**Background**

People who have lost a hand below the elbow need a powered right hand that they can wear all day. The product is a myoelectric prosthetic hand with its forearm and a socket shaped to the wearer's stump. A prosthetics maker with a small machine shop will build 300 a year for fitting clinics.

**Goals**

- The fingers close round uneven objects, and the index finger can point alone. The wearer changes grips without using the other hand.
- Each fingertip presses with 9 N anywhere in its travel. The thumb's tip presses with 10 N.
- A full close takes 1.2 s at most, a change of the thumb's position 2.5 s.
- The hooked fingers carry a 25 kg bag with the arm hanging, also without power.
- What the hand holds can be freed without power. A knock on the back of a finger doesn't break it.
- The hand can be set at any turn about the forearm and stays there against 2.5 N m.
- One charge lasts a 12-hour day. Charging takes 8 hours at most.
- A clinic can change one finger with hand tools.

**Constraints**

- Mass: 1 kg at most, with socket and batteries.
- Size: at most 195 mm from wrist to middle fingertip, 85 mm across the knuckles and 50 mm across the wrist.
- The stump ends 97 mm short of the wrist.
- The clinics' two skin electrodes are 27 x 18 x 9.5 mm. Supply is 7.4 V nominal, and electrodes accept 6 to 8.4 V. The charging adapter gives 9 to 12 V through a 3.5 x 1.35 mm barrel plug.
- Sweat everywhere; splashes on the forearm; 0 to 40 °C.
- Material and labour: €5,000 a piece at most. Tooling: €20,000 in all.
- The shop can't grind threads or gear flanks.

---

**What loads the hand**

Two cases size the metal. The first is the bag: 250 N, or 62.5 N a finger. Its handle slides to the bend of the shut fingers, 30 mm in front of the knuckles (32 x sin 70°), so each knuckle holds 1.9 N m without power.

The second is the pinch. I estimate that index and middle finger together press on the thumb with 43 N, still to be tested. At 65 mm from the thumb's hinge that is 2.8 N m, far more than the thumb needs to press with 10 N. The thumb must be built for the fingers' force, not its own.

**One motor for each finger, in the palm**

One motor with a differential would close round uneven objects and save three motors, but the index finger couldn't point alone. So each finger has its own.

A motor inside the finger doesn't fit: it is 12 x 35 mm, and the bone is 32 mm between joints. Tendons from the forearm would have to cross a wrist that turns without end. The motors therefore stand in the palm, each with its finger as one module.

The thumb has two motors, one to swing it and one to bend it. A thumb swung by hand would save a drive, but would need the other hand at each change of grip. That makes six motors for ten joints: four knuckles, four coupled middle joints and two in the thumb.

**Knuckle drive: a screw that holds the bag**

The motor, held to 4.5 mN m, gives 4.5 x 25 x 0.8 = 90 mN m behind its 25:1 head, which is rated for 140. Equal spur gears turn an M4 x 0.7 screw. At 31% efficiency it pulls with 2π x 0.09 x 0.31 / 0.0007 = 250 N. Two links carry this to a pin 8 mm from the knuckle. The effective arm is shortest in the open hand, 6.1 mm, and I rate the joint at 1.45 N m peak and 1.05 N m for a grip.

The screw locks itself, so the bag needs neither current nor a brake. It puts 1.9 N m / 7.0 mm = 270 N on the screw's thrust bearing, which bears 640 N.

A crossed link bends the middle joint with the knuckle. The two outer bones are one piece with a fixed bend of 35°, which saves a joint. In each drive link a sprung tongue holds the pin at the end of a slot. A knock on the back of the tip snaps the pin past it and the finger folds; I expect about 2.5 N, to be tested.

**Thumb: two worms and a detent**

Both axes use a single-start worm of module 0.6, at a ratio of 26 to 1. The bend motor gives 3 x 50 x 0.73 x 26 x 0.43 = 1.2 N m at peak, and 0.8 is its rating for a grip.

The pinch puts 2.8 N m / 7.83 mm = 357 N on the bend sector's teeth. By Lewis that is 357 / (0.6 x 4.6 x 0.394) = 328 MPa. Bronze bears about 150 for good, so the sector is case-hardened 16MnCr5. We can't grind its flanks, so they stay as hobbed and are phosphated to hold grease. A bronze bush keeps the stainless hinge pin off the steel.

The swing wheel can stay bronze: its motor's peak puts 106 MPa on it, and a sprung ball in its drive lets go at about 1.4 N m, or 164 for a moment. That protects the thumb from sideways knocks, except outward ones at the end of its swing, and lets the wearer push it aside to free an object when power is gone.

**Frame from the knuckles to the wrist**

The modules screw to a milled 7075 chassis, a 2.6 mm plate on a 4 mm leg. The bag bends it with 250 N x 44.5 mm = 11 N m. A rib 0.8 mm high and 38 mm wide brings the section at the lower module screws, less their holes, to about 74 mm³, so it sees 150 MPa, against about 500 at yield. Without the rib it would see over 200.

Base segments, knuckle bases and the thumb's housing are of 6061, which doesn't crack round a pressed pin in sweat. The thumb's bracket, swing housing, drive lids and wrist rotor also hold pressed pieces, so their 7075-T6 must change to T73 or 6061. The chassis is drawn tight on its dowel too, so that hole needs play.

**A wrist set by hand**

A powered wrist would need another motor, but wrist and cells already fill 88 of the 97 mm above the stump. Instead three stacks of disc springs press metal faces against acetal with 440 N. At a friction of 0.2 and a mean radius of 16.3 mm, two faces hold 2.9 N m. The preload also exceeds the bag's 250 N. But the bag hangs about 27 mm in front of the wrist's axis, and the rotor's journal has to take that moment of 6.8 N m. A slip ring carries power and signals through the wrist's middle.

**Covers without moulds**

There are 14 kinds of nylon cover and finger shell. At about €4,000 a mould they would cost €56,000, against €20,000 for all tooling. They are sintered from PA12 and lacquered, which allows walls of 1 to 2.5 mm and free undercuts. The inner socket is sintered from each wearer's scan. Only small rubber pieces get moulds: boot, tips, palm pad, panel seal and electrode fittings. Links are laser cut from spring strip, and bushes are turned.

**Supply and leads**

Two 1,300 mAh cells in series give 7.4 V. The controller keeps the drives under 4.6 A, behind a 5 A fuse. Each motor has one flat lead with its own plug. The fingers' leads lie in slots open to the chassis's top edge, so a module draws out with its plug on. The bend motor's lead passes inside the thumb's boot, with a loop of slack in the heel.

**Assembly and changing a finger**

In the hand, wrist, chassis and swing drive come first, then palm cover and boot, finger modules, palm plate, thumb, boards and back cover. Four radial screws and one plug join hand and forearm.

To change a finger, the clinic lifts off the magnetic panel, takes off back cover, main board and palm plate, and undoes two module screws.

**Check against the brief**

- Uneven objects, pointing: met, by separate drives. Grips without the other hand: not shown; the grip button asks for that hand, so the electrodes have to command the change.
- Fingertip, 9 N: met at peak torque. The worst place is the open middle finger, where the coupled joint makes the lever 136 mm: 1.45 / 0.136 = 10.7 N, less about 0.2 for the return spring. The screw then keeps it. At grip torque this place gives only 7.5 N. The 4.6 A limit lets all four fingers press with 9 N together.
- Thumb, 10 N: met, 0.8 / 0.065 = 12 N.
- Close in 1.2 s: met at 7.4 V, 70° at 65°/s = 1.1 s; missed on nearly empty cells: at 6.4 V, the limit for closing, 1.08 x 7.4 / 6.4 = 1.25 s. That limit must rise to 6.7 V, which costs charge. Thumb in 2.5 s: met, 90° at 45°/s = 2.0 s.
- 25 kg: to be tested. Drives and chassis carry it by the sums above; open are the stress at the chassis's notches, the wrist's tilt and the spring of the knuckles, which I estimate at 2 mm.
- Release without power, and knocks: provided for at the thumb and the fingertips; both forces to be tested. Release is missed where a stiff handle sits inside the shut fingers, whose screws lock too. Each finger drive needs a release by hand that the bag can't trip; its place has to be worked out, and it may lengthen the module.
- Wrist, 2.5 N m: 2.9 by calculation and adjustable; friction to be tested.
- 12-hour day: to be tested, and doubtful until the drives' share is measured. Of the logic's full 80 mA the buzzer takes 60, and only while it warns. The other 20 mA take 0.02 x 12 = 0.24 of 1.3 Ah, which leaves 1.06 Ah for drives and electrodes.
- Charge in 8 hours: to be tested; 1.3 Ah / 0.25 A = 5.2 h, plus the taper.
- Finger change with hand tools: met.
- Mass: met by estimate, about 880 g.
- Sizes: met, about 173 mm long in the open hand, 76 mm across the knuckles, 45 mm at the wrist.
- Electrodes' size, 7.4 V cells and adapter: met. Electrodes' 6 to 8.4 V: to be tested. They share the drives' rail, whose sag has to be measured; if it falls below 6 V, they need a boosted supply.
- Temperature: the charger stops outside 0 to 40 °C; running to be tested.
- Sweat and splashes: to be tested. The forearm has a gasket and a seal. Sweat enters the open knuckles, so their steel pins must become stainless and the boards be coated.
- Cost: not costed, nor is tooling: six rubber moulds at €4,000 would pass €20,000, so they need quotes. Sintered covers, self-locking drives without brakes and shared worm parts serve it.

Some weak spots stay open. The knuckles are open, so the hand itself isn't splash-proof. The thumb's worm, with a lead of 4.9°, locks only while friction stays above about 0.08. If it slips, a hot cup can fall, so the controller has to hold the bend motor with current as soon as its encoder creeps back, and for as long as the grip lasts; as yet it ends a stall after half a second. Even with no friction at all, the pinch asks 357 x 3.5 x 0.086 / 50 = 2.1 mN m of the motor, which may give 3. But 3 is for the seconds of a grip. A longer hold at 2.1 mN m takes 0.83 x 2.1 / 3 = 0.58 A and makes 0.58² x 3.65 = 1.2 W of heat in the closed thumb, so how long the motor bears it, and its head 107 mN m instead of 100, has to be tested. Holding costs some charge, and with the power gone the thumb can still slip, so the worm needs a smaller lead angle or a brake. The worm's thrust bearing reaches 640 N at about 77 N on the thumb's tip, so harder knocks need a release there. To set the electrodes' gain, the socket must be slid out.

The model that follows doesn't have the fingers' hand release, and can't go to wearers without it.

design.py (build123d, millimetres) builds the pieces and their assembly, and ends with product, the parts list, where each made piece names the folder of its shop programs. Its other words: bodies: what moves as one, the first standing still; joins: how the copies of a body hold; joints: a tree, each at 0 in the pose drawn; stops: copies that meet at the end of a range; loops: pins that close a linkage; couples: gears, screws, belts and cables; springs: their two ends; cables: drawn only; order: each copy with the way it comes from, and how far; show: about six seconds of the product at work; stands: false if it is held, hung or bolted down; mounted: what a wall, door or bench holds; carries: the load of its use; yearly: how many are made in a year; spec: the ratings, loads, sizes and flows of such a product; drives: what moves each axis; tools: tool points with their payload. Part 1 of 4:

FILE: design.py
"""Myoelectric right hand with ten joints and six motors, on a below-elbow socket."""

import math
from functools import cache
from itertools import accumulate

from build123d import *


# ---------------------------------------------------------------- skeleton
# The hand's frame: origin in the wrist seam, z up the forearm, the back of the hand toward +x, the thumb toward -y.
WRIST_Z = 234  # seam above the socket's end
KNUCKLE_X = 3
FINGERS = {  # knuckle y and z, fan, knuckle angle as posed, length of the middle bone
    "index": (-27, 94, -6, 7, 24),
    "middle": (-9, 95, -2, 25, 28),
    "ring": (9, 91, 2, 38, 24),
    "little": (27, 87, 6, 46, 17),
}
KNUCKLE_RANGE = 70
BASE_L = 32  # knuckle to middle joint
BONE_START, TIP_BEND = 12, 35  # bend of the middle joint in the open hand; the two outer bones are one bent piece
SWING_AT = (-11, -15, 24.5)  # middle of the swing wheel
SWING_POSE, SWING_RANGE = 20, (-18, 72)  # from straight in front of the palm, toward the thumb side
HINGE_OUT, HINGE_Z = 43.5, 37  # thumb hinge from the swing axis, and its height
BEND_OPEN, BEND_SHUT = 47, 8

# ---------------------------------------------------------------- skin
# Upright rows: z, x from, x to, y from, y to, x of the widest line, fullness in front of it and behind it (2 is an ellipse).
PALM = [
    (0.3, -22.3, 22.3, -22.3, 22.3, 0, 2, 2),
    (6, -22, 22.8, -26, 26, 1, 2.2, 2.1),
    (14, -21, 23.4, -29.5, 30.5, 2, 2.4, 2.3),
    (25, -19, 24.2, -31.5, 33.5, 3, 2.7, 2.5),
    (38, -14.5, 25.1, -33, 34.5, 5, 3.8, 2.7),
    (50, -10, 25.7, -34.5, 35.5, 6, 5.5, 2.8),
    (65, -9.3, 26, -36.5, 37, 7, 5, 2.8),
    (78, -9, 26, -38, 38, 7.5, 4.5, 2.9),
    (86, -8.5, 25.3, -38, 37.7, 8, 4.2, 3.2),
    (91, -6.5, 23.5, -38, 36, 8, 4, 3.9),
    (95, -3.5, 19.5, -37.7, 31.5, 8, 4, 4),
    (98, 1.5, 12.5, -36.7, 24, 7, 4, 4),
]
FOREARM = [
    (-242, -50, -32, -6, 6, -41, 2, 2),
    (-235, -63.5, -16, -18.5, 18.5, -39.5, 2, 2),
    (-219, -72.5, -1, -29, 29, -36.5, 2, 2),
    (-201, -74, 12, -35, 35, -31, 2, 2),
    (-187, -70, 19.5, -38, 38, -25.5, 2, 2),
    (-173, -64, 24, -39, 39, -20.5, 2, 2),
    (-159, -56.5, 26.5, -39, 39, -15.5, 2, 2),
    (-144, -50.3, 26.7, -37.5, 37.5, -12, 2, 2),
    (-117, -43.5, 26, -34.5, 34.5, -9, 2, 2),
    (-90, -37.2, 25.5, -31.5, 31.5, -6, 2, 2),
    (-62, -32.2, 24.7, -28.5, 28.5, -4, 2, 2),
    (-30, -27.3, 23.9, -25.3, 25.3, -2, 2, 2),
    (-1, -22.7, 22.7, -22.7, 22.7, 0, 2, 2),
]
# Slanted rows: x and z of the section's back, x and z of its palm side, half its width, fullness. Thumb rows are about its hinge.
THUMB = [
    (-4.7, -6, 23.5, -6, 10.8, 3.2),
    (-4.7, 10, 21, 10, 10.8, 3.2),
    (-4.7, 22, 18.2, 22, 10.6, 3.1),
    (-4.7, 33, 16.6, 33, 10.2, 3),
    (-4.2, 45, 16.8, 45, 9.7, 3),
]
THUMB_TIP = [
    (-4.2, 45.3, 16.8, 45.3, 9.7, 3),
    (-1.9, 50.5, 19, 50.5, 9.5, 3),
    (0.8, 55.5, 21.3, 55.5, 9.2, 2.9),
    (3.5, 61, 22, 61, 8.7, 2.8),
    (6.2, 66.5, 21.2, 66, 7.8, 2.7),
    (8.3, 70.3, 19.5, 69.5, 6.3, 2.5),
    (11.5, 72, 16.8, 71.4, 3.2, 2.2),
]
PAD_SEAM = [(6, 45), (15.3, 65), (16, 70)]  # on each side of the thumb's tip, between its nail and its pad
HEEL = [
    (23.9, -32, 23.9, 7.5, 11.8, 2.7),
    (14.5, -31.7, 23.5, 8, 12.6, 2.7),
    (5.8, -28.7, 23.1, 8.7, 12.9, 2.8),
    (0.2, -21.7, 22.7, 9.5, 12.8, 2.9),
    (-2.9, -12.5, 22.3, 10.5, 12.3, 3.1),
    (-4.9, -1, 21.8, 12, 11.3, 3.3),
]
FINGERTIP = [  # along the last bone; here the palm side comes first, then the back
    (-5, 4, 5.4, 4, 6, 2.7),
    (-5.6, 10, 5.1, 10, 6.1, 2.6),
    (-6.3, 16, 4.8, 16, 6, 2.5),
    (-5.6, 20.5, 4.5, 20.5, 5.2, 2.4),
    (-3.3, 23.3, 3.8, 23.3, 3.6, 2.2),
    (-0.6, 24.4, 2.2, 24.4, 1.5, 2),
]
COVER_WALL, THUMB_WALL, SHELL_WALL, RUBBER_WALL, SEAM = 1.5, 1.3, 2.5, 1.3, 0.3
SOCKET = [  # the cup for the stump
    (-238, -48.5, -34, -4, 4, -41, 2, 2),
    (-232, -60, -20, -15.5, 15, -39.5, 2, 2),
    (-218, -68.2, -6, -25.6, 24.5, -36.5, 2, 2),
    (-201, -70, 7, -31.5, 29, -31.5, 2, 2),
    (-187, -65.8, 14.8, -34.6, 31.5, -25.5, 2, 2),
    (-173, -59.7, 19.6, -35.6, 32.5, -20.5, 2, 2),
    (-159, -51.5, 20.8, -35.6, 32.5, -15.5, 2.05, 2.1),
    (-143, -41.8, 17.9, -33.4, 30.6, -12, 2.5, 2.6),
    (-124, -35.6, 16.7, -28.5, 27, -9.5, 2.9, 2.9),
    (-108, -30.4, 15.4, -22.5, 21.5, -7.5, 2.8, 2.8),
    (-99, -23.5, 9.5, -15.5, 15.5, -7, 2.3, 2.3),
    (-95, -13.5, -0.5, -6.5, 6.5, -7, 2, 2),
]
SOCKET_WALL = 2.3

# ---------------------------------------------------------------- screws and pins
PITCH = {1.6: 0.35, 2: 0.4, 2.5: 0.45, 3: 0.5, 4: 0.7, 5: 0.8, 6: 0.5}  # M6 x 0.5 is the nose of the thumb's gear heads
CORE = {1.6: 1.25, 2: 1.6, 2.5: 2.05, 3: 2.5, 4: 3.3, 5: 4.2, 6: 5.5}
CLEAR = {1.6: 1.8, 2: 2.2, 2.5: 2.7, 3: 3.4, 4: 4.3}
PILOT, SMALL_PILOT = 1.7, 1.3  # for thread-forming screws of 2.2 and 1.6
PIN_D, AXLE_D, KEY_D = 2, 3, 1.5
RUN, CLOSE_RUN, GRIP, LEAD_IN, PIN_LEAD_IN = 0.05, 0.03, 0.02, 0.3, 0.2  # running play, that of a journal, interference, chamfers
OVERSIZE, SLIDE = {PIN_D: 0.01, AXLE_D: 0.015}, 0.01  # dowels are bought oversize, for H7 holes; shafts that are pushed in are so much under
STRETCH, BARB, BARB_Z = 0.3, 0.6, (5, 7)  # of rubber over what it grips; the ridge round a peg that keeps a rubber tip on
SMALL_HEAD_D = 3  # DIN 965 and ISO 4762 M1.6
SMALL_THREAD_L, KNUCKLE_THREAD_L, THREAD_L, MOUNT_THREAD_L = 4.1, 4.4, 4.2, 6

# ---------------------------------------------------------------- finger: origin in the knuckle, z along it, x toward its back
FINGER_W, CHEEK_GAP, TONGUE_W = 14, 9, 8.8
KNUCKLE_R, JOINT_R, LOBE_R = 3.8, 5.7, 2.6
NOTCH, BACK_CORNER = (4.9, 7.6, -3.4), (7, 12.4, 0.7)  # the cheeks' notch, in which the horn shows
BACK_ROUND, FRONT_ROUND = 3, 1
WEB_X, WEB_Z, WEB_CORNERS = 4.7, (12.6, BASE_L), (2.1, 1.6)
# Stops of the open finger: a spur on each cheek lands on the knuckle base, and the end segment's heel on the end of the web
SPUR, WEB_BACK, TONGUE_R = (6.5, 1 - KNUCKLE_R, 1), (4.4, BASE_L, 2), 4.4
PAD_X, PAD_Z, PAD_W, PAD_T = -6.7, (12.2, 18.6), 11, 1.5
CAP_D, CAP_T, CAP_SUNK, CAP_EDGE = 9, 1.5, 1.1, 0.4
PIVOT_D, PIVOT_L = AXLE_D - 2 * SLIDE, FINGER_W - 2 * CAP_SUNK
CRANK, CRANK_START = 8, 57  # drive pin from the knuckle, and its angle in the open hand
GROUND, HORN_R = (6, 6), 2.5  # fixed end of the coupling link
COUPLER_R, COUPLER_START = 8, 52  # its other end, from the middle joint
COUPLER_T, COUPLER_W, EYE_R, LINK_SLOT = 1.5, 2.8, 2.1, 2
COUPLER_KNEE = (6.5, 2.4)  # from that end, and toward the palm: the link bows round the spring
# Drive links. A sprung tongue keeps the drive pin at the end of their slot, so that the motor opens the finger too. A knock of 2.5 N on the back
# of the tip snaps the pin past it and folds the finger; it snaps home at the next grip
LINK_L, LINK_T, LINK_RIM, SLOT_W, SLOT_FOOT = 18.5, 1.2, 1.05, 2.1, (5.2, -0.9)
SLIT_W, SLIT_END, CATCH = 0.9, (18.2, 2.3), [(17.25, 0.9, 0.5), (17.25, 1.2, 0.5), (15.5, 1.1, 0.2)]  # the slit that frees the tongue, and its knob with a ramp behind
BUSH_D, BUSH_L, BUSH_FLANGE, KNURL = 4.5, 2.4, (5.6, 0.5), 0.05
SPRING_WIRE, SPRING_R, SPRING_TURNS, SPRING_PITCH, SPRING_LEGS, SPRING_PRELOAD = 0.7, 4, 6, 0.72, (12, 9), 44  # 15 to 35 N mm, 470 to 1130 MPa
SPRING_ROOM, SPRING_ROOM_R, ARBOR = 5.6, 4.55, (6.8, 4.6, 5.3)  # the arbor's outside, bore and length
TIP_SEAM, PRINT_PLAY = 3.8, 0.2  # a sintered face stands so much further off than a milled one
REAMING = 0.01  # the end segment's seats are printed 0.3 under their reamers, and drawn so much under

# ---------------------------------------------------------------- finger drive, in the finger's frame
MOTOR_D, MOTOR_L, MOTOR_BORE, NOSE_D, NOSE_L = 12, 35, 12.1, 6, 3
MOTOR_PILOT_D, MOTOR_SCREW_Y, MOTOR_SCREW_SUNK, MOTOR_THREAD_L = 3.5, 3.75, 2.3, 2.6  # a finger's motor has a pilot and two threads in its face
GEAR_M, GEAR_TEETH, GEAR_W, MOTOR_SHAFT_D, SHAFT_FLAT, GEAR_SEAT_D, GEAR_BACKLASH = 0.4, 25, 3, 2, 0.75, 3.5, 0.04
SCREW_X, SCREW_D, SCREW_TOP, TAIL_D, COLLAR_D = -4, 4, -25.4, GEAR_SEAT_D - CLOSE_RUN, 6.5
MOTOR_X = SCREW_X + GEAR_M * GEAR_TEETH
CASE_W, CASE_NOSE_R, CASE_BACK, CASE_TOP, CASE_BOTTOM, CHANNEL_TOP, CHANNEL_END = 13.6, 6.4, 13, -8, -53.2, -26.3, -41.4
MOTOR_SEAT, GEAR_ROOF, GEAR_TOP, GEAR_ROOM = -43.5, -48.8, -49.4, 11.3
NUT_W, NUT_HEAD, NUT_L, NUT_THREAD = 6, 3.8, 16, 14.2  # its head meets the knuckle base 0.15 past the open hand
BEAK_W, BEAK_Z, BEAK_FILLET = 5.6, (-10, -6.5), 1.6  # the knuckle base reaches forward between the links, and the nut's guide ties it down there
SHUT_CRANK = CRANK_START + KNUCKLE_RANGE  # stop of the shut finger, also when it is knocked or leant on: the drive pin lands squarely on the beak's ramp
GUIDE_T, GUIDE_W, GUIDE_SHOULDER = 1.5, 13, -22
GUIDE_SCREWS = [(-4.7, -28.5), (4.7, -28.5), (0, sum(BEAK_Z) / 2)]
LID_T, LID_SPIGOT = 2, 0.5
LID_BUSH_D, LID_BUSH_L, LID_BUSH_FLANGE = 5, 2.6, (6.5, 0.7)  # one carries the motor's gear, one the screw's tail and its thrust when the finger opens
CORNER_SCREWS = [(11.4, y) for y in (-5.2, 5.2)]
LID_SCREWS = CORNER_SCREWS + [((SCREW_X + MOTOR_X) / 2, y) for _, y in CORNER_SCREWS]
FOOT_FRONT, FOOT_TOP, HORN_BOSS_R, HORN_SLOT_Z = 4.4, -KNUCKLE_R, 3.2, 2.8  # the coupling link stays clear of the slot's floor
MOUNT_Z, LEAD_Z, LEAD_W = ((CASE_TOP + FOOT_TOP) / 2, -46.4), -11.2, 5.4
THREAD_END, SCREW_WAY_D = -40.4, 6
SCREW_THRUST, JOURNAL_D = (4, 9, 4), SCREW_D - CLOSE_RUN  # thrust ball bearing F4-9M
SCREW_BUSH_L, SCREW_BUSH_FLANGE = 3.3, (8.8, 0.5)  # the bearing stands against this flange

# ---------------------------------------------------------------- worm drives: origin in the wheel, worm along z at +x
WORM_M, WHEEL_TEETH, WHEEL_W, WORM_D, WORM_X, BACKLASH = 0.6, 26, 4.6, 7, 11.33, 0.03
THROAT = 0.5  # wheel and sector are hollowed round the worm, so that their teeth bear along a line
THUMB_MOTOR_D, SWING_MOTOR_L, BEND_MOTOR_L = 10, 30, 37
WORM_LEAD = math.pi * WORM_M
WORM_HELIX = math.degrees(math.atan(WORM_M / WORM_D))
WORM_HALF, WORM_NECK, JOURNAL_Z, WINDOW_Z = 4.2, 5.4, 5.3, 8
WORM_THRUST, WORM_BUSH_L = SCREW_THRUST, 1.8  # at each end a thrust ball bearing F4-9M, then a bush
TANG_T, TANG_L, TANG_D, WORM_TOP = 1, 1.5, 3, 12.5
HOUSING_X, HOUSING_Z, HOUSING_ROUND = (5.7, 16.9), (-12.9, 15.6), 3
CLIP_D, CLIP_T, CLIP_GROOVE = 9.4, 0.8, 0.9  # DIN 472 for a 9 mm bore
THUMB_HOUSING_W, THUMB_TILT, EAR_R, EAR_GAP_TOP = 12.6, 3, 2.8, 9.6
SPINE_W, SPINE_X, THUMB_DOWEL, THUMB_DOWEL_L = 5, 4.2, (2.6, 31), 16  # the housing runs up behind the motor, and its dowel takes the pinch from the shells
SWING_HOUSING_Y, CHAMBER_Y, HUB_D, HUB_L = (-9, 5.5), (-5.6, 2.4), 8, 3.2
SHAFT_D, SWING_BUSH_D, SWING_BUSH_L, SWING_LOBE_R, ARM_T = 5, 7, 3, 4.8, 4.4
SWING_STOP = (10.6, 1.2)  # a horn on the housing ends the swing before the boot is shut: where it meets the bracket, and its radius
HOUSING_SCREWS = [(-11.5, 26.5), (-4.5, 26.5)]  # y, z on the chassis

# ---------------------------------------------------------------- thumb: origin in its hinge, x toward the palm
BRACKET_W, POST_R, SECTOR_BACK, BEAM_TOP, BRACKET_WEB = 8, 2.9, -2.8, -15.5, (27, 34)
POST_BACK, POST_FRONT, POST_FOOT_X, BEAM_FILLET = (6.7, -12.5, 7.6), (2.1, -3, 3), 4.1, 3  # every pinch bends the post, so it fills the room between the heel and the shut thumb's housing
SECTOR_PINS = [(0.6, side * 4.5) for side in (-1, 1)]  # one on each side of the hinge: they take the pinch's torque, and the hinge's hole is spared
SECTOR_BUSH_D, SECTOR_BUSH_L = 4, 4.5  # the stainless hinge pin turns in bronze, inside the steel sector
BEND_STOP = ((2, 4.5), 1)  # the open thumb's housing lands on a horn of the bracket, and is homed there: the ends of the land along the worm, and its corners' radius
# The swing drive turns the bracket by a ball in a lever's pocket, which lets go at 1.4 N m: under a knock, or by hand to free a grip without power
DETENT_R, BALL_D, BALL_LIP_D, BALL_LIP_T, POCKET_D = 12.75, 4, 3.8, 0.3, 3.4
LEVER_T, LEVER_HUB_D, LEVER_END_R, LEVER_RAMP, SHAFT_HEAD = 3.5, 8, 3.5, 0.8, (7, 0.8)
DETENT_SPRING, DETENT_SCREW = (0.8, 4, 12, 21.4), (5, 4)  # wire, outside, working coils and free length, for 49 N; thread and length
HEEL_SEAM = [(-8, -2.8), (0, -2.8), (26, 12.3)]
THUMB_FOOT_R, VISOR_R, VISOR_HALF = 4.7, 21.4, 8.6
THUMB_SCREW, HEEL_SCREWS = (0, 39.5), [(8.5, -19), (17.5, -19)]  # driven from the far side
HINGE_SCREW_Y = 8.8
SEAT_AT, SEAT_TURN, SEAT_OVAL = (-14.8, -18.7, 25), 37, (17, 21.5)  # the boot's seat on the palm
SEAT_BOW = 6.5  # its far half curves back to the palm
BOOT_END_OVAL, BOOT_FULL, BOOT_RIBS, RIB_PROUD = (11.8, 19.7), (4, 2.7), 4, 0.4  # fullness at the seat, where the bracket swings into its corners, and at the heel
FOLD_SIDE, FOLD_TOP, FOLD_ROUND = 3.6, 1.8, 0.38  # depth of its folds, and the share of it that each bend takes; each side holds more than the 30 mm that the full swing asks
BOOT_WALL, BOOT_NECK, BOOT_LIP = 0.55, 2.6, (1.2, 1)  # the lip's height and thickness
BOOT_INSIDE, HEEL_END_WALL = -BOOT_NECK - BOOT_WALL, 1

# ---------------------------------------------------------------- palm, in the hand's frame
PLATE_X = (KNUCKLE_X + CASE_BACK, 18.6)  # chassis
LEG_X, LEG_STEP, FOOT_X, FOOT_Z = (12, 16), 23, 4.5, (3, 7)
LEG_TOP, LEG_FILLET = [(29, 0), (10.7, 32.1, 2), (-35, 34.1), (-35, 0)], 1.5  # the leg runs up to just under the drives' lids
RIB_X, RIB = 19.4, [(12.5, 31.4, 2), (17, 40, 2), (17, 52, 2), (10, 64, 2), (-10, 64, 2), (-17, 52, 2), (-17, 42, 2), (-12.5, 31.4, 2)]  # a broad rib on the back bridges leg and plate
CHASSIS = [(12, 3), (14, 11, 2), (20.2, 25, -5.2), (24.2, 36, 2), (29.6, 74, 2), (29.6, 83, 2), (-7, 91, 2), (-29.6, 89.3, 2), (-29.6, 81, 2),
           (-24.5, 45, 2), (-20.6, 26.8, -5.2), (-14, 11, 2), (-12, 3)]
FOOT_SCREWS, FOOT_THREAD_L, FOOT_DOWEL, FOOT_DOWEL_DEPTH = [(8.5, -6), (8.5, 6)], 6.8, (9, 0), 4.5
PLATE_POSTS, COVER_POSTS = [(-17.05, 81), (17.35, 79.5)], [(8, 14.5, -19.5), (5, 32.1, -15)]  # y, z and the x of their foot
PALM_POSTS, POST, PALM_SCREW_L = PLATE_POSTS + [post[:2] for post in COVER_POSTS], (5.2, 3.3), 12  # the posts pass between two drives, so their screws are 1.6
PLATE_SEAM, PLATE_TABS, TAB_X, TAB = 49.5, (0, 14.9), -8.2, (3.6, 1.3, 2)  # the palm plate comes off for changing a finger; width, thickness and reach of its tabs
COVER_SCREWS, COVER_SCREW_X = [(-15.5, 86), (16, 84.8), (-10.3, 31.7), (10.3, 31.7)], (22.5, 22.5, 22.3, 22.3)  # under the panel, whose magnets hold on their heads
LEAD_DROP, WASHER_D, WASHER_T = 2.4, 8, 0.6  # the leads' slots are open to the top edge; a washer bridges each for the module's upper screw
WASHER_SPIGOT = (LEAD_W - RUN, PLATE_X[1] - PLATE_X[0] - SEAM)
STAND_OFF, RIB_STAND_OFF, PAD_D, BOARD_T, BOARD_SCREWS = 0.5, 0.3, 4.2, 1, [(-17.5, 74), (17.5, 74)]
MAIN_BOARD = [(13, 30, 1), (20, 44, 1), (20, 75.2, 1), (-20, 75.2, 1), (-20, 44, 1), (-13, 30, 1)]
MOTOR_SOCKETS = {"index": (-17.5, 65, 90), "middle": (-8.4, 73, 0), "ring": (8.4, 73, 0), "little": (17.5, 65, -90),
                 "bend": (-14, 43.5, 180), "swing": (14, 43.5, 180)}  # y, z and turn
BUZZER_AT = (0, 73.4)  # under the loose panel, whose seam lets the sound out
WRIST_SOCKET, BUTTON_SOCKETS = (0, 35.5, 180), [(-3, 44, 90), (-6.3, 18, 0)]  # the button lead has a plug on each board
BUTTON_Z, BUTTON_D, BUTTON_SEAT, SWITCH_H, DIMPLE_X, DIMPLE_R = 15, 16, 20.6, 2.5, 23, 6
CUSHION_D, CUSHION_T, CUSHION_SEAT = 5.5, 1, 0.7  # foam between button and switch takes up the covers' tolerance
BUTTON_BOARD, BUTTON_BOARD_T, BUTTON_SCREWS = (-10, 10, 8, 22), 0.8, [(-7, 11), (7, 19)]
COVER_SEAM = [(5.5, -1), (5.5, 7), (-3.3, 18), (-1, 100)]
PANEL = [(10, 31, 5), (16, 36, 6), (22, 84.5, 5), (-22, 84.5, 5), (-16, 36, 6), (-10, 31, 5)]
PANEL_T, PANEL_WINDOWS = 1, [(-20.8, 20.8, 34.6, 81), (-7.2, 7.2, 29.5, 50)]
KNUCKLE_OPENING, FINGER_SLOT, KNUCKLE_SEAMS, GROOVE = (7, 87.5), (11.8, 15.2, 8), (-34.6, -18, 0, 18, 32), 0.6
KNUCKLE_FORKS = [((12.5, -23), (21.5, -29.5)), ((12.5, 15), (21, 5.5))]  # slanted seams behind the index and ring fingers: x, y of their ends
PALM_PAD, PALM_PAD_X, PALM_PAD_T, RIDGE_PITCH, RIDGE_COUNT, RIDGE_R = (-24, 22, 51, 78), -10, 1, 5, 5, 1.6

# ---------------------------------------------------------------- wrist
RING_FLANGE_D, RING_D, RING_BORE, RING_Z = 44.4, 39, 31, (-14, -1, -0.2)
SLEEVE_D, SLEEVE_END, GLUE_GAP = 42.6, -15, 0.1  # bonded into the shell; it takes the ring's spigot and the heads of its screws
ROTOR_D, ROTOR_PLATE_D, THRUST_D, THRUST_T, ROTOR_END = 28, 39, 37, 1, -14.5
RETAINER_T, RETAINER_R, RETAINER_THREAD_L, RETAINER_TURNS, RETAINER_DOWEL_TURNS = 3, 10.3, 7, (60, 180, 300), (120, 240)
DISC, DISC_COUNT, DISC_SET = (8, 4.2, 0.4, 0.2), 5, 0.1  # DIN 2093 A8: outside, inside, thickness, cone; three stacks press with 440 N, for 2.9 N m
SLIP_D, SLIP_L, SLIP_SHAFT_D, SLIP_SHAFT_L, SLIP_FLATS, WIRE_WAY_D = 12.5, 16, 5, 12, 4, 8
WRIST_SCREW_Z, WRIST_SCREW_TURNS, WRIST_SCREW_R = -5.5, [-41 + 90 * k for k in range(4)], SLEEVE_D / 2 - 0.15

# ---------------------------------------------------------------- forearm
OPENING_AT, OPENING_WAY = (-18, 16, -173), (-0.3, -0.75, -0.6)  # the opening flares from this point in the cup
OPENING = [(-22, -33, -147.5), (-33, -28, -148.5), (-42, -21, -153), (-51, -14, -163), (-58, -13, -175), (-61, -19, -192), (-59, -21, -206), (-59, -16, -219),
           (-60, -3, -229), (-55, 12, -228), (-39, 21, -225), (-23, 16, -224), (-14, 1, -226), (-11, -15, -215),  # here it runs round behind the elbow
           (-6.5, -25, -199), (-3, -30, -183), (-2.5, -32, -171), (-5.5, -34, -160.5), (-12, -35, -152)]
RIM_R, RIM_DEPTH, RIM_GRIP = 3.3, 0.3, 0.25  # a soft trim, pushed onto the socket's edge; it pulls off, and the socket then slides out
RIM_ROOM = 2  # the shell's edge stands so far from the trim's middle, and presses on it
HATCH_Y, HATCH_BEND, HATCH_SLANT = 5, (-33, 10), 30  # the rear cover lets the rigid socket in
LAP, SKIRT_T, GASKET_H, GASKET_GAP = 3, 1.1, 1.5, 1  # it laps over a lip of the shell, and squeezes a sponge strip on that lip's end
SOCKET_SCREWS = [(-13, -120, -1), (-8, -112, 1), (-27, -187, 1)]  # x, z and side
CRADLE_SCREW, ELBOW_SCREW, SCREW_PAD, ELBOW_LAND_X = (-3, -35.5, 1), (-74, 0, -204), 3.3, -65.6
ELECTRODES = [(-35.5, -124, 180, 17), (16.7, -124, 0, 3)]  # x, z, turn and lean of their lands, which lie in the cup's wall; the contacts stand 2 proud of it
ELECTRODE, FITTING_FLANGE, FITTING_WALL, LAND_T = (27, 18, 9.5), 4.5, 2, 2
CELL, CELL_AT, CRADLE_WALL = (34, 8, 51.5), (-3, -2, -60.5), 1.5  # two 803450 cells
CRADLE_LUGS, FORK = [(-14, -29), (11, -92.5)], (3, 0.1, 1)  # the fork's thickness, play and lead-in
POWER_BOARD, POWER_BOARD_Y, POWER_SCREWS = (-19, 13, -90, -45.8), 13, [(x, z) for z in (-84.5, -61) for x in (-15.8, 9.8)]  # clear of the plugs' way
POWER_SWITCH, CHARGE_PORT, PANEL_PART_H, PANEL_HOLE_D = (-9.5, -70), (3.5, -70), 14, 9
PANEL_Y, SEAL_R, SEAL_T, DOME_D, DOME_WALL = 26.2, 7, 1, 11, 0.9  # a rubber mat, bonded on a flat land, covers the key and grips the port
POWER_SOCKETS = [(-10.5, -50.5, 0), (4.5, -50.5, 0)]  # cells and wrist: x, z and turn; their mouths lie at the board's edge
ELECTRODE_SOCKETS = [(-7.5, -86, 180), (1.5, -86, 180)]

# ---------------------------------------------------------------- bought parts
MOTOR_PLUG, SIGNAL_PLUG, POWER_PLUG = (9, -2, 2.5, 1.5), (5.4, -2, 2.5, 1.5), (12, -3.4, 4.1, 2)  # width, back, mouth, height
POWER_PLUG_W, POWER_PLUG_L = 10.6, 6.2
TACT_BODY, TACT_KEY_D, TACT_TRAVEL = (4.2, 3.2, 1.8), 2.4, 0.25
PUSH_W, PUSH_H, PUSH_STEM, PUSH_CAP_D, PUSH_TRAVEL = 7, 7.2, 3, 8, 2.5
PORT_D, PORT_BORE, PORT_PIN_D, PORT_CAP_L = 8, 3.9, 1.3, 4  # for a 3.5 x 1.35 barrel plug
CONTACT_PITCH, DIAL_D = 8.5, 6
MAGNET_D, MAGNET_T = 4, 1
BUZZER_W, BUZZER_H, BUZZER_PORT_D = 4, 2, 0.8


# ================================================================ shared features
X, Y, Z = Vector(1, 0, 0), Vector(0, 1, 0), Vector(0, 0, 1)
UP = (Align.CENTER, Align.CENTER, Align.MIN)
SIDE = Plane.XZ  # sketches of side profiles: x across, z up
FAR = 300  # through everything


def sin(degrees):
    return math.sin(math.radians(degrees))


def cos(degrees):
    return math.cos(math.radians(degrees))


def leaning(length, angle, start=(0, 0)):
    """The x, z that lies at this length from start, leaning from +z toward the palm."""
    return start[0] - length * sin(angle), start[1] + length * cos(angle)


def belt(*rounds):
    """The face inside a line drawn tight, anticlockwise, round circles (x, y, r). No r: a corner. Negative r: a hollow."""
    rounds = [(Vector(c[0], c[1]), c[2] if len(c) > 2 else 0) for c in rounds]
    pairs = list(zip(rounds, rounds[1:] + rounds[:1]))
    normals = [math.degrees(math.atan2((b - a).Y, (b - a).X) - math.acos((ra - rb) / (b - a).length)) for (a, ra), (b, rb) in pairs]
    edges = []
    for ((a, ra), (b, rb)), before, normal in zip(pairs, normals[-1:] + normals, normals):
        if ra:
            sweep = (normal - before) % 360 - 360 * (ra < 0)
            edges.append(Edge.make_three_point_arc(*(a + Vector(cos(t), sin(t)) * ra for t in (before, before + sweep / 2, normal))))
        edges.append(Edge.make_line(a + Vector(cos(normal), sin(normal)) * ra, b + Vector(cos(normal), sin(normal)) * rb))
    return Face(Wire(edges))


def panel(x0, x1, y0, y1, r=0):
    """A rectangle between two corners, with rounded corners."""
    return belt((x0 + r, y0 + r, r), (x1 - r, y0 + r, r), (x1 - r, y1 - r, r), (x0 + r, y1 - r, r))


def prism(face, plane, start, end):
    return Solid.extrude(plane.offset(start) * face, plane.z_dir * (end - start))


def across(face, y0=-FAR, y1=FAR):
    """A side profile, drawn out from y0 to y1."""
    return prism(face, SIDE, -y1, -y0)


def block(x0, x1, y0, y1, z0, z1):
    return Solid.make_box(x1 - x0, y1 - y0, z1 - z0, Plane((x0, y0, z0)))


def rod(at, along, d, length):
    return Solid.make_cylinder(d / 2, length, Plane(at, z_dir=along))


def bore(at, along, d, depth):
    with Locations(Plane(at, z_dir=along)):
        Cylinder(d / 2, depth, align=UP, mode=Mode.SUBTRACT)


def mouth(at, along, d, size=LEAD_IN):
    """A lead-in chamfer on a bore."""
    with Locations(Plane(at, z_dir=along)):
        Cone(d / 2 + size, d / 2, size, align=UP, mode=Mode.SUBTRACT)


def pin_hole(at, d, half):
    """A hole across a piece that reaches half to either side, with a lead-in at each end."""
    bore((at[0], -half, at[1]), Y, d, 2 * half)
    for side in (-1, 1):
        mouth((at[0], side * half, at[1]), Y * -side, d, PIN_LEAD_IN)


def tapped(at, along, d, depth, through=0):
    """A threaded hole; its core goes on for the tap's lead, or right through."""
    bore(at, along, d, depth)
    bore(at, along, CORE[d], through or depth + 3 * PITCH[d])


def countersunk(at, along, d, depth):
    """A clearance hole for an ISO 10642 screw whose head lies flush at this point."""
    bore(at, along, CLEAR[d], depth)
    with Locations(Plane(at, z_dir=along)):
        Cone(1.12 * d, d / 2, 0.62 * d, align=UP, mode=Mode.SUBTRACT)


def turned(*profile):
    """Revolves a half section (diameter, z) about z."""
    with BuildSketch(SIDE) as half:
        Polygon(*[(d / 2, z) for d, z in profile], align=None)
    revolve(half.sketch, Axis.Z)


def smooth(rows, count):
    """Rows at even steps on gentle curves through the given ones."""
    steps = [max(abs(v - u) for u, v in zip(a[:5], b[:5])) for a, b in zip(rows, rows[1:])]
    rates = [[(v - u) / h for u, v in zip(a, b)] for a, b, h in zip(rows, rows[1:], steps)]
    slopes = [rates[0], *([(p * k + q * h) / (h + k) for p, q in zip(a, b)] for a, b, h, k in zip(rates, rates[1:], steps, steps[1:])), rates[-1]]
    starts, out = [0, *accumulate(steps)], []
    for i in range(count):
        s = starts[-1] * i / (count - 1)
        k = max(j for j in range(len(steps)) if starts[j] <= s)
        t, h = (s - starts[k]) / steps[k], steps[k]
        out.append([(1 + 2 * t) * (1 - t) ** 2 * a + t * (1 - t) ** 2 * h * p + t * t * (3 - 2 * t) * b + t * t * (t - 1) * h * q
                    for a, b, p, q in zip(rows[k], rows[k + 1], slopes[k], slopes[k + 1])])
    return out


def oval_points(centre, ahead, behind, aside, n_ahead, n_behind=None, points=24):
    """Points round centre, through centre + ahead, centre + aside and centre + behind."""
    spots = []
    for k in range(points):
        c, s = cos(360 * k / points), sin(360 * k / points)
        n = n_ahead if c > 0 else n_behind or n_ahead
        spots.append(centre + ((ahead * c if c > 0 else behind * -c) + aside * s) / (abs(c) ** n + abs(s) ** n) ** (1 / n))
    return spots


def closed(spots):
    return Wire([Edge.make_spline(spots, periodic=True, parameters=list(range(len(spots) + 1)))])


def oval(*sizes, **more):
    return closed(oval_points(*sizes, **more))


def upright(rows, wall=0, ends=(0, 0), count=24):
    """A smooth body through upright rows, or the room that a wall leaves in it; ends: how far that room stops short of each end."""
    if wall:
        near = [(rows[max(k - 1, 0)], rows[min(k + 1, len(rows) - 1)]) for k in range(len(rows))]
        rows = [[r[0], *(r[i] + wall * min(math.hypot(1, (b[i] - a[i]) / (b[0] - a[0])), 1.6) * (1 if i % 2 else -1) for i in range(1, 5)), *r[5:]] for r, (a, b) in zip(rows, near)]
        rows[0][0], rows[-1][0] = rows[0][0] + ends[0], rows[-1][0] - ends[1]
    return Solid.make_loft([oval(Vector(mid, (y0 + y1) / 2, z), X * (x0 - mid), X * (x1 - mid), Y * (y1 - y0) / 2, n0, n1)
                            for z, x0, x1, y0, y1, mid, n0, n1 in smooth(rows, count)])


def slanted(rows, wall=0, count=12):
    """A smooth body through slanted rows, or the room that a wall leaves in it."""
    sections = []
    for x0, z0, x1, z1, half, n in smooth(rows, count):
        back, front = Vector(x0, 0, z0), Vector(x1, 0, z1)
        reach = (front - back) / 2 - (front - back).normalized() * wall
        sections.append(oval((back + front) / 2, reach, -reach, Y * (half - wall), n, points=16))
    return Solid.make_loft(sections)


def gear_face(module, teeth, backlash, helix=0, shift=0, taller=0):
    """Involute teeth of 20 degrees, with a tooth on +x. shift: how far the hob stands back; taller: how far the blank stands out."""
    pitch = module * teeth / 2 / cos(helix)
    base, root, tip = pitch * cos(20), pitch - 1.25 * module + shift, pitch + module + taller
    thick = math.pi * module / 2 - backlash + 2 * shift * math.tan(math.radians(20))
    roll = lambda r: math.sqrt(max(r / base, 1) ** 2 - 1)
    half = lambda r: math.degrees(thick / (2 * pitch) + roll(pitch) - math.atan(roll(pitch)) - roll(r) + math.atan(roll(r)))
    at = lambda r, angle: Vector(r * cos(angle), r * sin(angle))
    edges = []
    for k in range(teeth):
        turn, step = 360 * k / teeth, 360 / teeth
        edges += [Edge.make_three_point_arc(*(at(r, turn - half(r)) for r in (root, pitch + shift, tip))),
                  Edge.make_line(at(tip, turn - half(tip)), at(tip, turn + half(tip))),
                  Edge.make_three_point_arc(*(at(r, turn + half(r)) for r in (tip, pitch + shift, root))),
                  Edge.make_line(at(root, turn + half(root)), at(root, turn + step - half(root)))]
    return Face(Wire(edges))


def sleeve(outside, inside, length, flange=None):
    """A bush that stands on z = 0; flange: diameter and thickness, at its foot."""
    with BuildPart() as piece:
        Cylinder(outside / 2, length, align=UP)
        chamfer(piece.edges().filter_by(GeomType.CIRCLE), PIN_LEAD_IN)
        if flange:
            Cylinder(flange[0] / 2, flange[1], align=UP)
        bore((0, 0, 0), Z, inside, length)
    return piece.part


# ================================================================ finger linkage
DRIVE_PIN = leaning(CRANK, CRANK_START)
COUPLER_PIN = leaning(COUPLER_R, COUPLER_START - BONE_START)  # on the end segment
COUPLER_L = math.dist(GROUND, leaning(COUPLER_R, COUPLER_START, (0, BASE_L)))
LINK_Y = NUT_W / 2 + RUN + LINK_T / 2
SPRING_SEAT = SPRING_R + SPRING_WIRE / 2


def lean_of(a, b):
    return math.degrees(math.atan2(a[0] - b[0], b[1] - a[1]))


def middle_angle(knuckle):
    """The bend of the middle joint that the crossed link gives at this knuckle angle."""
    joint = leaning(BASE_L, knuckle)
    span = math.dist(joint, GROUND)
    corner = math.degrees(math.acos((COUPLER_R ** 2 + span ** 2 - COUPLER_L ** 2) / (2 * COUPLER_R * span)))
    return lean_of(joint, GROUND) % 360 - corner - knuckle - COUPLER_START + BONE_START


def nut_height(knuckle):
    x, z = leaning(CRANK, CRANK_START + knuckle)
    return z - math.sqrt(LINK_L ** 2 - (x - SCREW_X) ** 2)


def tangent(a, b):
    """The outward normal of the straight edge that runs anticlockwise from circle a to circle b, and a point of that edge."""
    way = Vector(b[0] - a[0], b[1] - a[1])
    turn = math.degrees(math.atan2(way.Y, way.X) - math.acos((a[2] - b[2]) / way.length))
    normal = Vector(cos(turn), 0, sin(turn))
    return normal, Vector(a[0], 0, a[1]) + normal * a[2]


BASE_OUTLINE = [(0, 0, KNUCKLE_R), SPUR, NOTCH, BACK_CORNER, WEB_BACK, (0, BASE_L, JOINT_R), (*DRIVE_PIN, LOBE_R)]
BASE_EDGES = [(*tangent(BACK_CORNER, WEB_BACK), BACK_ROUND), (*tangent(*BASE_OUTLINE[-2:]), FRONT_ROUND)]
BUSH_SEAT_Y = CHEEK_GAP / 2 + BUSH_L - BUSH_FLANGE[1]
BASE_HOLES = [((0, 0), BUSH_D, BUSH_SEAT_Y), (DRIVE_PIN, PIN_D, FINGER_W / 2), ((0, BASE_L), AXLE_D, FINGER_W / 2 - CAP_SUNK)]


def web_ends():
    return [panel(-CHEEK_GAP / 2, CHEEK_GAP / 2, *span, r) for span, r in zip(((-BASE_L, WEB_Z[0]), (WEB_Z[1], 2 * BASE_L)), WEB_CORNERS)]


def pad_seat_outline():
    return panel(-PAD_W / 2, PAD_W / 2, *PAD_Z, 2.1)


def make_base_segment():
    with BuildPart() as segment:
        with BuildSketch(SIDE):
            add(belt(*BASE_OUTLINE))
        extrude(amount=FINGER_W / 2, both=True)
        for normal, point, radius in BASE_EDGES:  # rounded back and front
            with BuildSketch(Plane(point, x_dir=normal, z_dir=normal.cross(Y))):
                Rectangle(2 * radius, FINGER_W + 2)
                RectangleRounded(FINGER_W * 3, FINGER_W, radius, align=(Align.MAX, Align.CENTER), mode=Mode.SUBTRACT)
            extrude(amount=2 * BASE_L, both=True, mode=Mode.SUBTRACT)
        add(block(-FAR, WEB_X, -CHEEK_GAP / 2, CHEEK_GAP / 2, -FAR, FAR), mode=Mode.SUBTRACT)  # channel for the links
        with BuildSketch(Plane.YZ):
            add(web_ends())
        extrude(amount=FINGER_W, mode=Mode.SUBTRACT)
        add(prism(pad_seat_outline(), Plane.YZ, -FINGER_W, PAD_X), mode=Mode.SUBTRACT)
        for side in (-1, 1):  # recesses for the bushes' flanges and the pivot's heads
            bore((0, side * BUSH_SEAT_Y, 0), Y * side, BUSH_FLANGE[0] + 0.4, FINGER_W)
            bore((0, side * (FINGER_W / 2 - CAP_SUNK), BASE_L), Y * side, CAP_D + 0.1, 2 * CAP_SUNK)
        for at, d, half in BASE_HOLES:
            pin_hole(at, d, half)
    return segment.part


def make_finger_pad():
    with BuildPart() as pad:
        with BuildSketch():
            RectangleRounded(PAD_Z[1] - PAD_Z[0] - 0.2, PAD_W - 0.2, 2.1)
        extrude(amount=PAD_T)
    return pad.part


def last_bone(bone):
    return Pos(0, 0, bone) * Rot(0, -TIP_BEND, 0)


def barbed_peg(rows, wall):
    root = rows[0][1]
    return slanted(rows, wall, 6) + (slanted(rows, wall - BARB, 6) & block(-FAR, FAR, -FAR, FAR, *(root + z for z in BARB_Z)))


def tip_peg(wall):
    x0, _, x1, _, half, n = FINGERTIP[0]
    return barbed_peg([(x0, TIP_SEAM - 0.6, x1, TIP_SEAM - 0.6, half, n), *FINGERTIP[1:4]], wall)


def make_end_segment(bone=FINGERS["index"][4]):
    def at_bend(back, front, on, angle):
        start = leaning(on, TIP_BEND, (0, bone))
        return (*leaning(back, angle - 90, start), *leaning(front, angle + 90, start))

    waist, tongue = (bone + 9) / 2, TONGUE_W / 2 - PRINT_PLAY
    rows = [(6.4, -3, -7.4, -3, 6.3, 4), (6.3, 3, -7.8, 3, 6.3, 4), (6.1, 9, -7.3, 9, 6.3, 3.6), (5.9, waist, -5.6, waist - 1, 6.2, 3.1),
            (*at_bend(5.7, 4.6, 0, TIP_BEND / 2), 6, 2.8), (*at_bend(5.4, 5, TIP_SEAM, TIP_BEND), 6, 2.7)]
    with BuildPart() as segment:
        add(slanted(rows))
        add(across(belt((0, 0, JOINT_R + SEAM), (*COUPLER_PIN, 2), (-12, 8), (-12, -9), (9, -9), (9, 3), (5.3, 3))), mode=Mode.SUBTRACT)  # room for the cheeks
        with BuildSketch(SIDE):
            add(belt((0, 0, TONGUE_R), (3.5, 7, 1), (-4, 9, 1), (*COUPLER_PIN, 2.3)))
        extrude(amount=tongue, both=True)  # the bush stands proud on both sides
        add(Rot(0, BONE_START, 0) * prism(panel(-tongue, tongue, 0, 5.5, WEB_CORNERS[1] - PRINT_PLAY), Plane.YZ, 2, WEB_BACK[0] + WEB_BACK[2]) & slanted(rows))  # the heel
        add(last_bone(bone) * tip_peg(RUBBER_WALL))
        with BuildSketch(SIDE):  # the spring's room
            Circle(SPRING_ROOM_R)
            Polygon((-9, -7), (9, -7), (9, -1.5), (SPRING_ROOM_R, -1.5), (SPRING_ROOM_R, 0), (SPRING_SEAT, 1), (SPRING_SEAT, SPRING_LEGS[1] + 0.6), (2.5, SPRING_LEGS[1] + 0.6), (1.5, 2.4), (-9, 2.4), align=None)
        extrude(amount=SPRING_ROOM / 2, both=True, mode=Mode.SUBTRACT)
        with BuildSketch(SIDE):
            add(belt((*COUPLER_PIN, EYE_R + 0.5), (-12, 7), (-12, 0), (-2, 0)))
        extrude(amount=(LINK_SLOT + PRINT_PLAY) / 2, both=True, mode=Mode.SUBTRACT)
        for (x, z), d in (((0, 0), BUSH_D), (COUPLER_PIN, PIN_D)):
            bore((x, -FINGER_W, z), Y, d - REAMING, 2 * FINGER_W)
            mouth((x, -tongue, z), Y, d - REAMING)
    return segment.part


def make_long_end_segment():
    return make_end_segment(FINGERS["middle"][4])


def make_short_end_segment():
    return make_end_segment(FINGERS["little"][4])


def fingertip_forms():
    """The outside of the rubber tip, and the room in it, which is tighter than its peg."""
    return slanted(FINGERTIP), tip_peg(RUBBER_WALL + STRETCH)


def make_fingertip():
    outside, room = fingertip_forms()
    with BuildPart() as tip:
        add(outside)
        add(room, mode=Mode.SUBTRACT)
    return tip.part


def make_knuckle_bush():
    return sleeve(BUSH_D + GRIP, AXLE_D + RUN, BUSH_L, BUSH_FLANGE)


def make_middle_bush():
    """Goes right through the end segment and the spring's arbor, and fills the gap between the cheeks."""
    return sleeve(BUSH_D + KNURL, AXLE_D + RUN, TONGUE_W)


def make_spring_arbor():
    return sleeve(*ARBOR)

def make_pivot():
    with BuildPart() as pivot:
        turned((0, -CAP_T), (CAP_D - 2 * CAP_EDGE, -CAP_T), (CAP_D, CAP_EDGE - CAP_T), (CAP_D, 0), (PIVOT_D, 0), (PIVOT_D, PIVOT_L - 0.15), (PIVOT_D - 0.3, PIVOT_L), (0, PIVOT_L))
        tapped((0, 0, PIVOT_L), -Z, 2, THREAD_L)
    return pivot.part


def make_pivot_cap():
    with BuildPart() as cap:
        turned((0, 0), (CAP_D, 0), (CAP_D, CAP_T - CAP_EDGE), (CAP_D - 2 * CAP_EDGE, CAP_T), (0, CAP_T))
        countersunk((0, 0, CAP_T), -Z, 2, CAP_T)
    return cap.part


def make_coupling_link():
    eyes, knee = [(0, 0), (COUPLER_L, 0)], (COUPLER_L - COUPLER_KNEE[0], -COUPLER_KNEE[1])
    with BuildPart() as link:
        with BuildSketch():
            for eye in eyes:
                add(belt((*eye, COUPLER_W / 2), (*knee, COUPLER_W / 2)))
            with Locations(*eyes):
                Circle(EYE_R)
                Circle((PIN_D + RUN) / 2, mode=Mode.SUBTRACT)
        extrude(amount=COUPLER_T)
    return link.part


def make_drive_link():
    """The nut's pin is at the origin, and the palm toward +y."""
    slot = [(*SLOT_FOOT, SLOT_W / 2), (LINK_L, 0, SLOT_W / 2)]
    slit = [(SLIT_END[0], 0, SLIT_W / 2), (*SLIT_END, SLIT_W / 2), (SLOT_FOOT[0], SLIT_END[1], SLIT_W / 2)]
    with BuildPart() as link:
        with BuildSketch():
            add(belt((0, 0, EYE_R), *[(x, y, r + LINK_RIM) for x, y, r in slot + slit[1:]]))
            Circle(PIN_D / 2, mode=Mode.SUBTRACT)
            for ends in (slot, slit[:2], slit[1:]):
                add(belt(*ends), mode=Mode.SUBTRACT)
            add(belt(*CATCH))
        extrude(amount=LINK_T)
        mouth((0, 0, LINK_T), -Z, PIN_D, PIN_LEAD_IN)
    return link.part


SPRING_SPLAY = math.degrees(math.asin((WEB_X - SPRING_WIRE / 2) / math.hypot(SPRING_R, SPRING_LEGS[0])) - math.atan2(SPRING_R, SPRING_LEGS[0]))  # its lower leg lies on the web


def spring_path(finger):
    """The angle that the coil wraps as posed, its width, and the root and heading of each leg, about the middle joint of the base segment."""
    bend = middle_angle(FINGERS[finger][3])
    wrap = 360 * SPRING_TURNS + bend - SPRING_SPLAY
    width = SPRING_PITCH * wrap / 360
    legs = [(Vector(SPRING_R * cos(a), side * width / 2, SPRING_R * sin(a)), Vector(-sin(a), 0, cos(a)) * side) for a, side in ((SPRING_SPLAY, -1), (bend, 1))]
    return wrap, width, legs


def make_return_spring(finger):
    _, width, legs = spring_path(finger)
    with BuildPart() as spring:
        with BuildSketch():
            with Locations((SPRING_R, 0)):
                SlotOverall(width + SPRING_WIRE + 0.04, SPRING_WIRE + 0.04, rotation=90)
        revolve(axis=Axis.Y)
        for (root, heading), length in zip(legs, SPRING_LEGS):
            add(rod(root, heading, SPRING_WIRE, length))
    return spring.part


# ================================================================ finger drive
CHANNEL_X = (SCREW_X - NUT_W / 2 - RUN, SCREW_X + NUT_W / 2 + RUN)
GEAR_BOTTOM = GEAR_TOP - GEAR_W
CASE_FOOT = [(SCREW_X, 0, CASE_NOSE_R), (CHANNEL_X[1], -CASE_W / 2), (CASE_BACK, -CASE_W / 2), (CASE_BACK, CASE_W / 2), (CHANNEL_X[1], CASE_W / 2)]
MOTOR_SCREWS = [(MOTOR_X, side * MOTOR_SCREW_Y, GEAR_ROOF + MOTOR_SCREW_SUNK) for side in (-1, 1)]
SEAT_TOP, TAIL_END = GEAR_ROOF + SCREW_THRUST[2] + SCREW_BUSH_FLANGE[1], CASE_BOTTOM - LID_T + 0.3


def gear_room(play=0):
    with BuildSketch(mode=Mode.PRIVATE) as room:
        with Locations((SCREW_X, 0), (MOTOR_X, 0)):
            Circle(GEAR_ROOM / 2 - play)
        fillet([v for v in room.vertices() if abs(v.Y) > 1], 2.1 + play)
    return room.sketch


def make_drive_case():
    room = gear_room()
    with BuildPart() as case:
        with BuildSketch(Plane.XY.offset(CASE_BOTTOM)):
            add(belt(*CASE_FOOT))
        extrude(amount=CHANNEL_END - CASE_BOTTOM)
        add(block(CHANNEL_X[0], CASE_BACK, -CASE_W / 2, CASE_W / 2, CHANNEL_END, CHANNEL_TOP))
        add(block(CHANNEL_X[1], CASE_BACK, -CASE_W / 2, CASE_W / 2, CHANNEL_TOP, CASE_TOP))
        add(prism(panel(-NUT_W / 2 - RUN, NUT_W / 2 + RUN, CHANNEL_END, 0, 2.1), Plane.YZ, -FAR, CHANNEL_X[1]), mode=Mode.SUBTRACT)  # the nut's channel
        bore((MOTOR_X, 0, CASE_TOP), -Z, MOTOR_BORE, CASE_TOP - MOTOR_SEAT)
        mouth((MOTOR_X, 0, CASE_TOP), -Z, MOTOR_BORE)
        bore((MOTOR_X, 0, MOTOR_SEAT), -Z, MOTOR_PILOT_D, MOTOR_SEAT - GEAR_ROOF)
        extrude(Plane.XY.offset(CASE_BOTTOM) * room, amount=GEAR_ROOF - CASE_BOTTOM, dir=Z, mode=Mode.SUBTRACT)
        for head in MOTOR_SCREWS:
            bore(head, Z, CLEAR[1.6], MOTOR_SEAT - head[2])
            bore(head, -Z, SMALL_HEAD_D + 0.2, MOTOR_SCREW_SUNK)
        bore((SCREW_X, 0, GEAR_ROOF), Z, SCREW_THRUST[1], SEAT_TOP - GEAR_ROOF)
        mouth((SCREW_X, 0, GEAR_ROOF), Z, SCREW_THRUST[1])
        bore((SCREW_X, 0, GEAR_ROOF), Z, SCREW_WAY_D, CHANNEL_END + 2.5 - GEAR_ROOF)
        add(block(MOTOR_X, FAR, -LEAD_W / 2, LEAD_W / 2, LEAD_Z - 1.5, 0), mode=Mode.SUBTRACT)  # way for the motor's lead
        for x, y in CORNER_SCREWS:
            tapped((x, y, CASE_TOP), -Z, 1.6, KNUCKLE_THREAD_L)
        for x, y in LID_SCREWS:
            tapped((x, y, CASE_BOTTOM), Z, 1.6, SMALL_THREAD_L)
        for y, z in GUIDE_SCREWS[:2]:
            tapped((CHANNEL_X[0], y, z), X, 1.6, SMALL_THREAD_L)
        bore((CASE_BACK, 0, MOUNT_Z[1]), -X, 2, CASE_BACK - MOTOR_X)
    return case.part


def make_drive_lid():
    spigot = gear_room(RUN)
    with BuildPart() as lid:
        with BuildSketch():
            add(belt(*CASE_FOOT))
        extrude(amount=-LID_T)
        extrude(spigot, amount=LID_SPIGOT, dir=Z)
        for x in (SCREW_X, MOTOR_X):
            bore((x, 0, 0), Z, LID_BUSH_FLANGE[0] + 0.3, LID_SPIGOT)
            bore((x, 0, 0), -Z, LID_BUSH_D, LID_T)
            mouth((x, 0, 0), -Z, LID_BUSH_D, PIN_LEAD_IN)
        for x, y in LID_SCREWS:
            small_countersink((x, y, -LID_T), Z, LID_T)
    return lid.part


def make_lid_bush():
    return sleeve(LID_BUSH_D + GRIP, GEAR_SEAT_D, LID_BUSH_L, LID_BUSH_FLANGE)


def small_countersink(at, along, depth):
    """For DIN 965 M1.6."""
    bore(at, along, CLEAR[1.6], depth)
    with Locations(Plane(at, z_dir=along)):
        Cone(SMALL_HEAD_D / 2, 0.8, SMALL_HEAD_D / 2 - 0.8, align=UP, mode=Mode.SUBTRACT)


def make_nut_guide():
    wide, tongue, top = GUIDE_W / 2, BEAK_W, BEAK_Z[1] + 0.3
    edge = [(CHANNEL_END + 1.2, wide - 1, 1), (CHANNEL_TOP, wide - 2, 2), (GUIDE_SHOULDER, tongue / 2 + 2, -2), (top - 1, tongue / 2 - 1, 1)]
    with BuildPart() as guide:
        with BuildSketch():
            add(belt(*[(z, -y, r) for z, y, r in edge], *edge[::-1]))
        extrude(amount=GUIDE_T)
        for y, z in GUIDE_SCREWS:
            small_countersink((z, y, GUIDE_T), -Z, GUIDE_T)
    return guide.part


def make_knuckle_base():
    front = CHANNEL_X[1] - RUN
    ramp = [(x, -(PIN_D / 2 + x * cos(SHUT_CRANK)) / sin(SHUT_CRANK)) for x in (front, CHANNEL_X[0])]
    with BuildPart() as base:
        with BuildSketch(SIDE):  # boss and horn
            add(belt((0, 0, HORN_BOSS_R), (front, CASE_TOP), (GROUND[0] + HORN_R, CASE_TOP), (*GROUND, HORN_R)))
        extrude(amount=TONGUE_W / 2, both=True)
        add(block(FOOT_FRONT, CASE_BACK, -CASE_W / 2, CASE_W / 2, CASE_TOP, FOOT_TOP))  # the cheeks' spurs land on this foot
        with BuildSketch(SIDE):  # the beak hooks over the case, and stops the nut below and the drive pin above
            Polygon((CHANNEL_X[0], BEAK_Z[0]), (front, BEAK_Z[0]), *ramp, align=None)
        extrude(amount=BEAK_W / 2, both=True)
        fillet(base.edges().filter_by(Axis.Y).filter_by(lambda edge: math.isclose(edge.length, BEAK_W)).sort_by(Axis.Z)[-1], BEAK_FILLET)
        add(block(-FAR, FAR, -LINK_SLOT / 2, LINK_SLOT / 2, HORN_SLOT_Z, FAR), mode=Mode.SUBTRACT)
        for at, d in (((0, 0), AXLE_D), (GROUND, PIN_D)):
            pin_hole(at, d, TONGUE_W / 2)
        for x, y in CORNER_SCREWS:
            bore((x, y, FOOT_TOP), -Z, CLEAR[1.6], FOOT_TOP - CASE_TOP)
        tapped((CASE_BACK, 0, MOUNT_Z[0]), -X, 2, MOUNT_THREAD_L)
        tapped((CHANNEL_X[0], *GUIDE_SCREWS[2]), X, 1.6, SMALL_THREAD_L)
    return base.part


def make_nut():
    with BuildPart() as nut:
        add(block(-NUT_W / 2, NUT_W / 2, -NUT_W / 2, NUT_W / 2, -NUT_L, NUT_HEAD))
        tapped((0, 0, -NUT_L), Z, SCREW_D, NUT_THREAD, through=NUT_L + NUT_HEAD)
        mouth((0, 0, -NUT_L), Z, SCREW_D, PIN_LEAD_IN)
        bore((0, -NUT_W, 0), Y, PIN_D + RUN, 2 * NUT_W)
        mouth((0, -NUT_W / 2, 0), Y, PIN_D + RUN, PIN_LEAD_IN)
    return nut.part


def make_screw_bush():
    return sleeve(SCREW_WAY_D - SLIDE, SCREW_D, SCREW_BUSH_L, SCREW_BUSH_FLANGE)


def make_lead_screw():
    with BuildPart() as screw:
        turned((0, TAIL_END), (TAIL_D - 0.4, TAIL_END), (TAIL_D, TAIL_END + 0.2), (TAIL_D, GEAR_BOTTOM), (GEAR_SEAT_D + GRIP, GEAR_BOTTOM + 0.2), (GEAR_SEAT_D + GRIP, GEAR_TOP),
               (COLLAR_D, GEAR_TOP), (COLLAR_D, GEAR_ROOF), (JOURNAL_D, GEAR_ROOF), (JOURNAL_D, SCREW_TOP - 0.5), (SCREW_D - 1, SCREW_TOP), (0, SCREW_TOP))
    return screw.part


def shaft_section(play=0):
    """The gear head's shaft, with its flat."""
    with BuildSketch(mode=Mode.PRIVATE) as section:
        Circle(MOTOR_SHAFT_D / 2 - play)
        split(bisect_by=Plane.YZ.offset(SHAFT_FLAT - play), keep=Keep.BOTTOM)
    return section.face()


def spur_gear(hole, journal=0):
    with BuildPart() as gear:
        with BuildSketch():
            add(gear_face(GEAR_M, GEAR_TEETH, GEAR_BACKLASH))
        extrude(amount=GEAR_W)
        if journal:
            turned((0, -journal), (TAIL_D - 0.4, -journal), (TAIL_D, 0.2 - journal), (TAIL_D, 0), (0, 0))
        add(prism(hole, Plane.XY, -journal, GEAR_W), mode=Mode.SUBTRACT)
    return gear.part


def make_screw_gear():
    return spur_gear(Face(Wire.make_circle(GEAR_SEAT_D / 2)))


def make_motor_gear():
    """Its journal runs in the lid, and takes the teeth's side load off the gear head."""
    return spur_gear(shaft_section(), GEAR_BOTTOM - TAIL_END)


def motor_body(d, length):
    """Half section of planetary head, coreless motor and encoder cap, from the rim of the face at z = 0."""
    return [(d, 0), (d, length - 24), (d - 0.5, length - 23.8), (d, length - 23.6), (d, length - 4), (d - 0.4, length - 3.8), (d - 0.4, length), (0, length), (0, 2)]


def make_finger_motor():
    pilot, inside = MOTOR_PILOT_D - SLIDE, MOTOR_SHAFT_D + RUN
    with BuildPart() as motor:
        turned((inside, -NOSE_L), (pilot - 2 * LEAD_IN, -NOSE_L), (pilot, LEAD_IN - NOSE_L), (pilot, 0), *motor_body(MOTOR_D, MOTOR_L), (inside, 2))
        for side in (-1, 1):
            bore((0, side * MOTOR_SCREW_Y, 0), Z, 1.6, MOTOR_THREAD_L)
    return motor.part


def make_thumb_motor(length):
    """With a threaded nose."""
    with BuildPart() as motor:
        turned((3.1, -NOSE_L), (NOSE_D - 0.5, -NOSE_L), (NOSE_D, 0.25 - NOSE_L), (NOSE_D, 0), *motor_body(THUMB_MOTOR_D, length), (3.1, 2))
    return motor.part


def make_motor_shaft():
    end = GEAR_BOTTOM + 0.1 - MOTOR_SEAT
    with BuildPart() as shaft:
        add(rod((0, 0, -NOSE_L), Z, MOTOR_SHAFT_D, NOSE_L + 1.95))
        add(prism(shaft_section(0.015), Plane.XY, end, -NOSE_L))
    return shaft.part
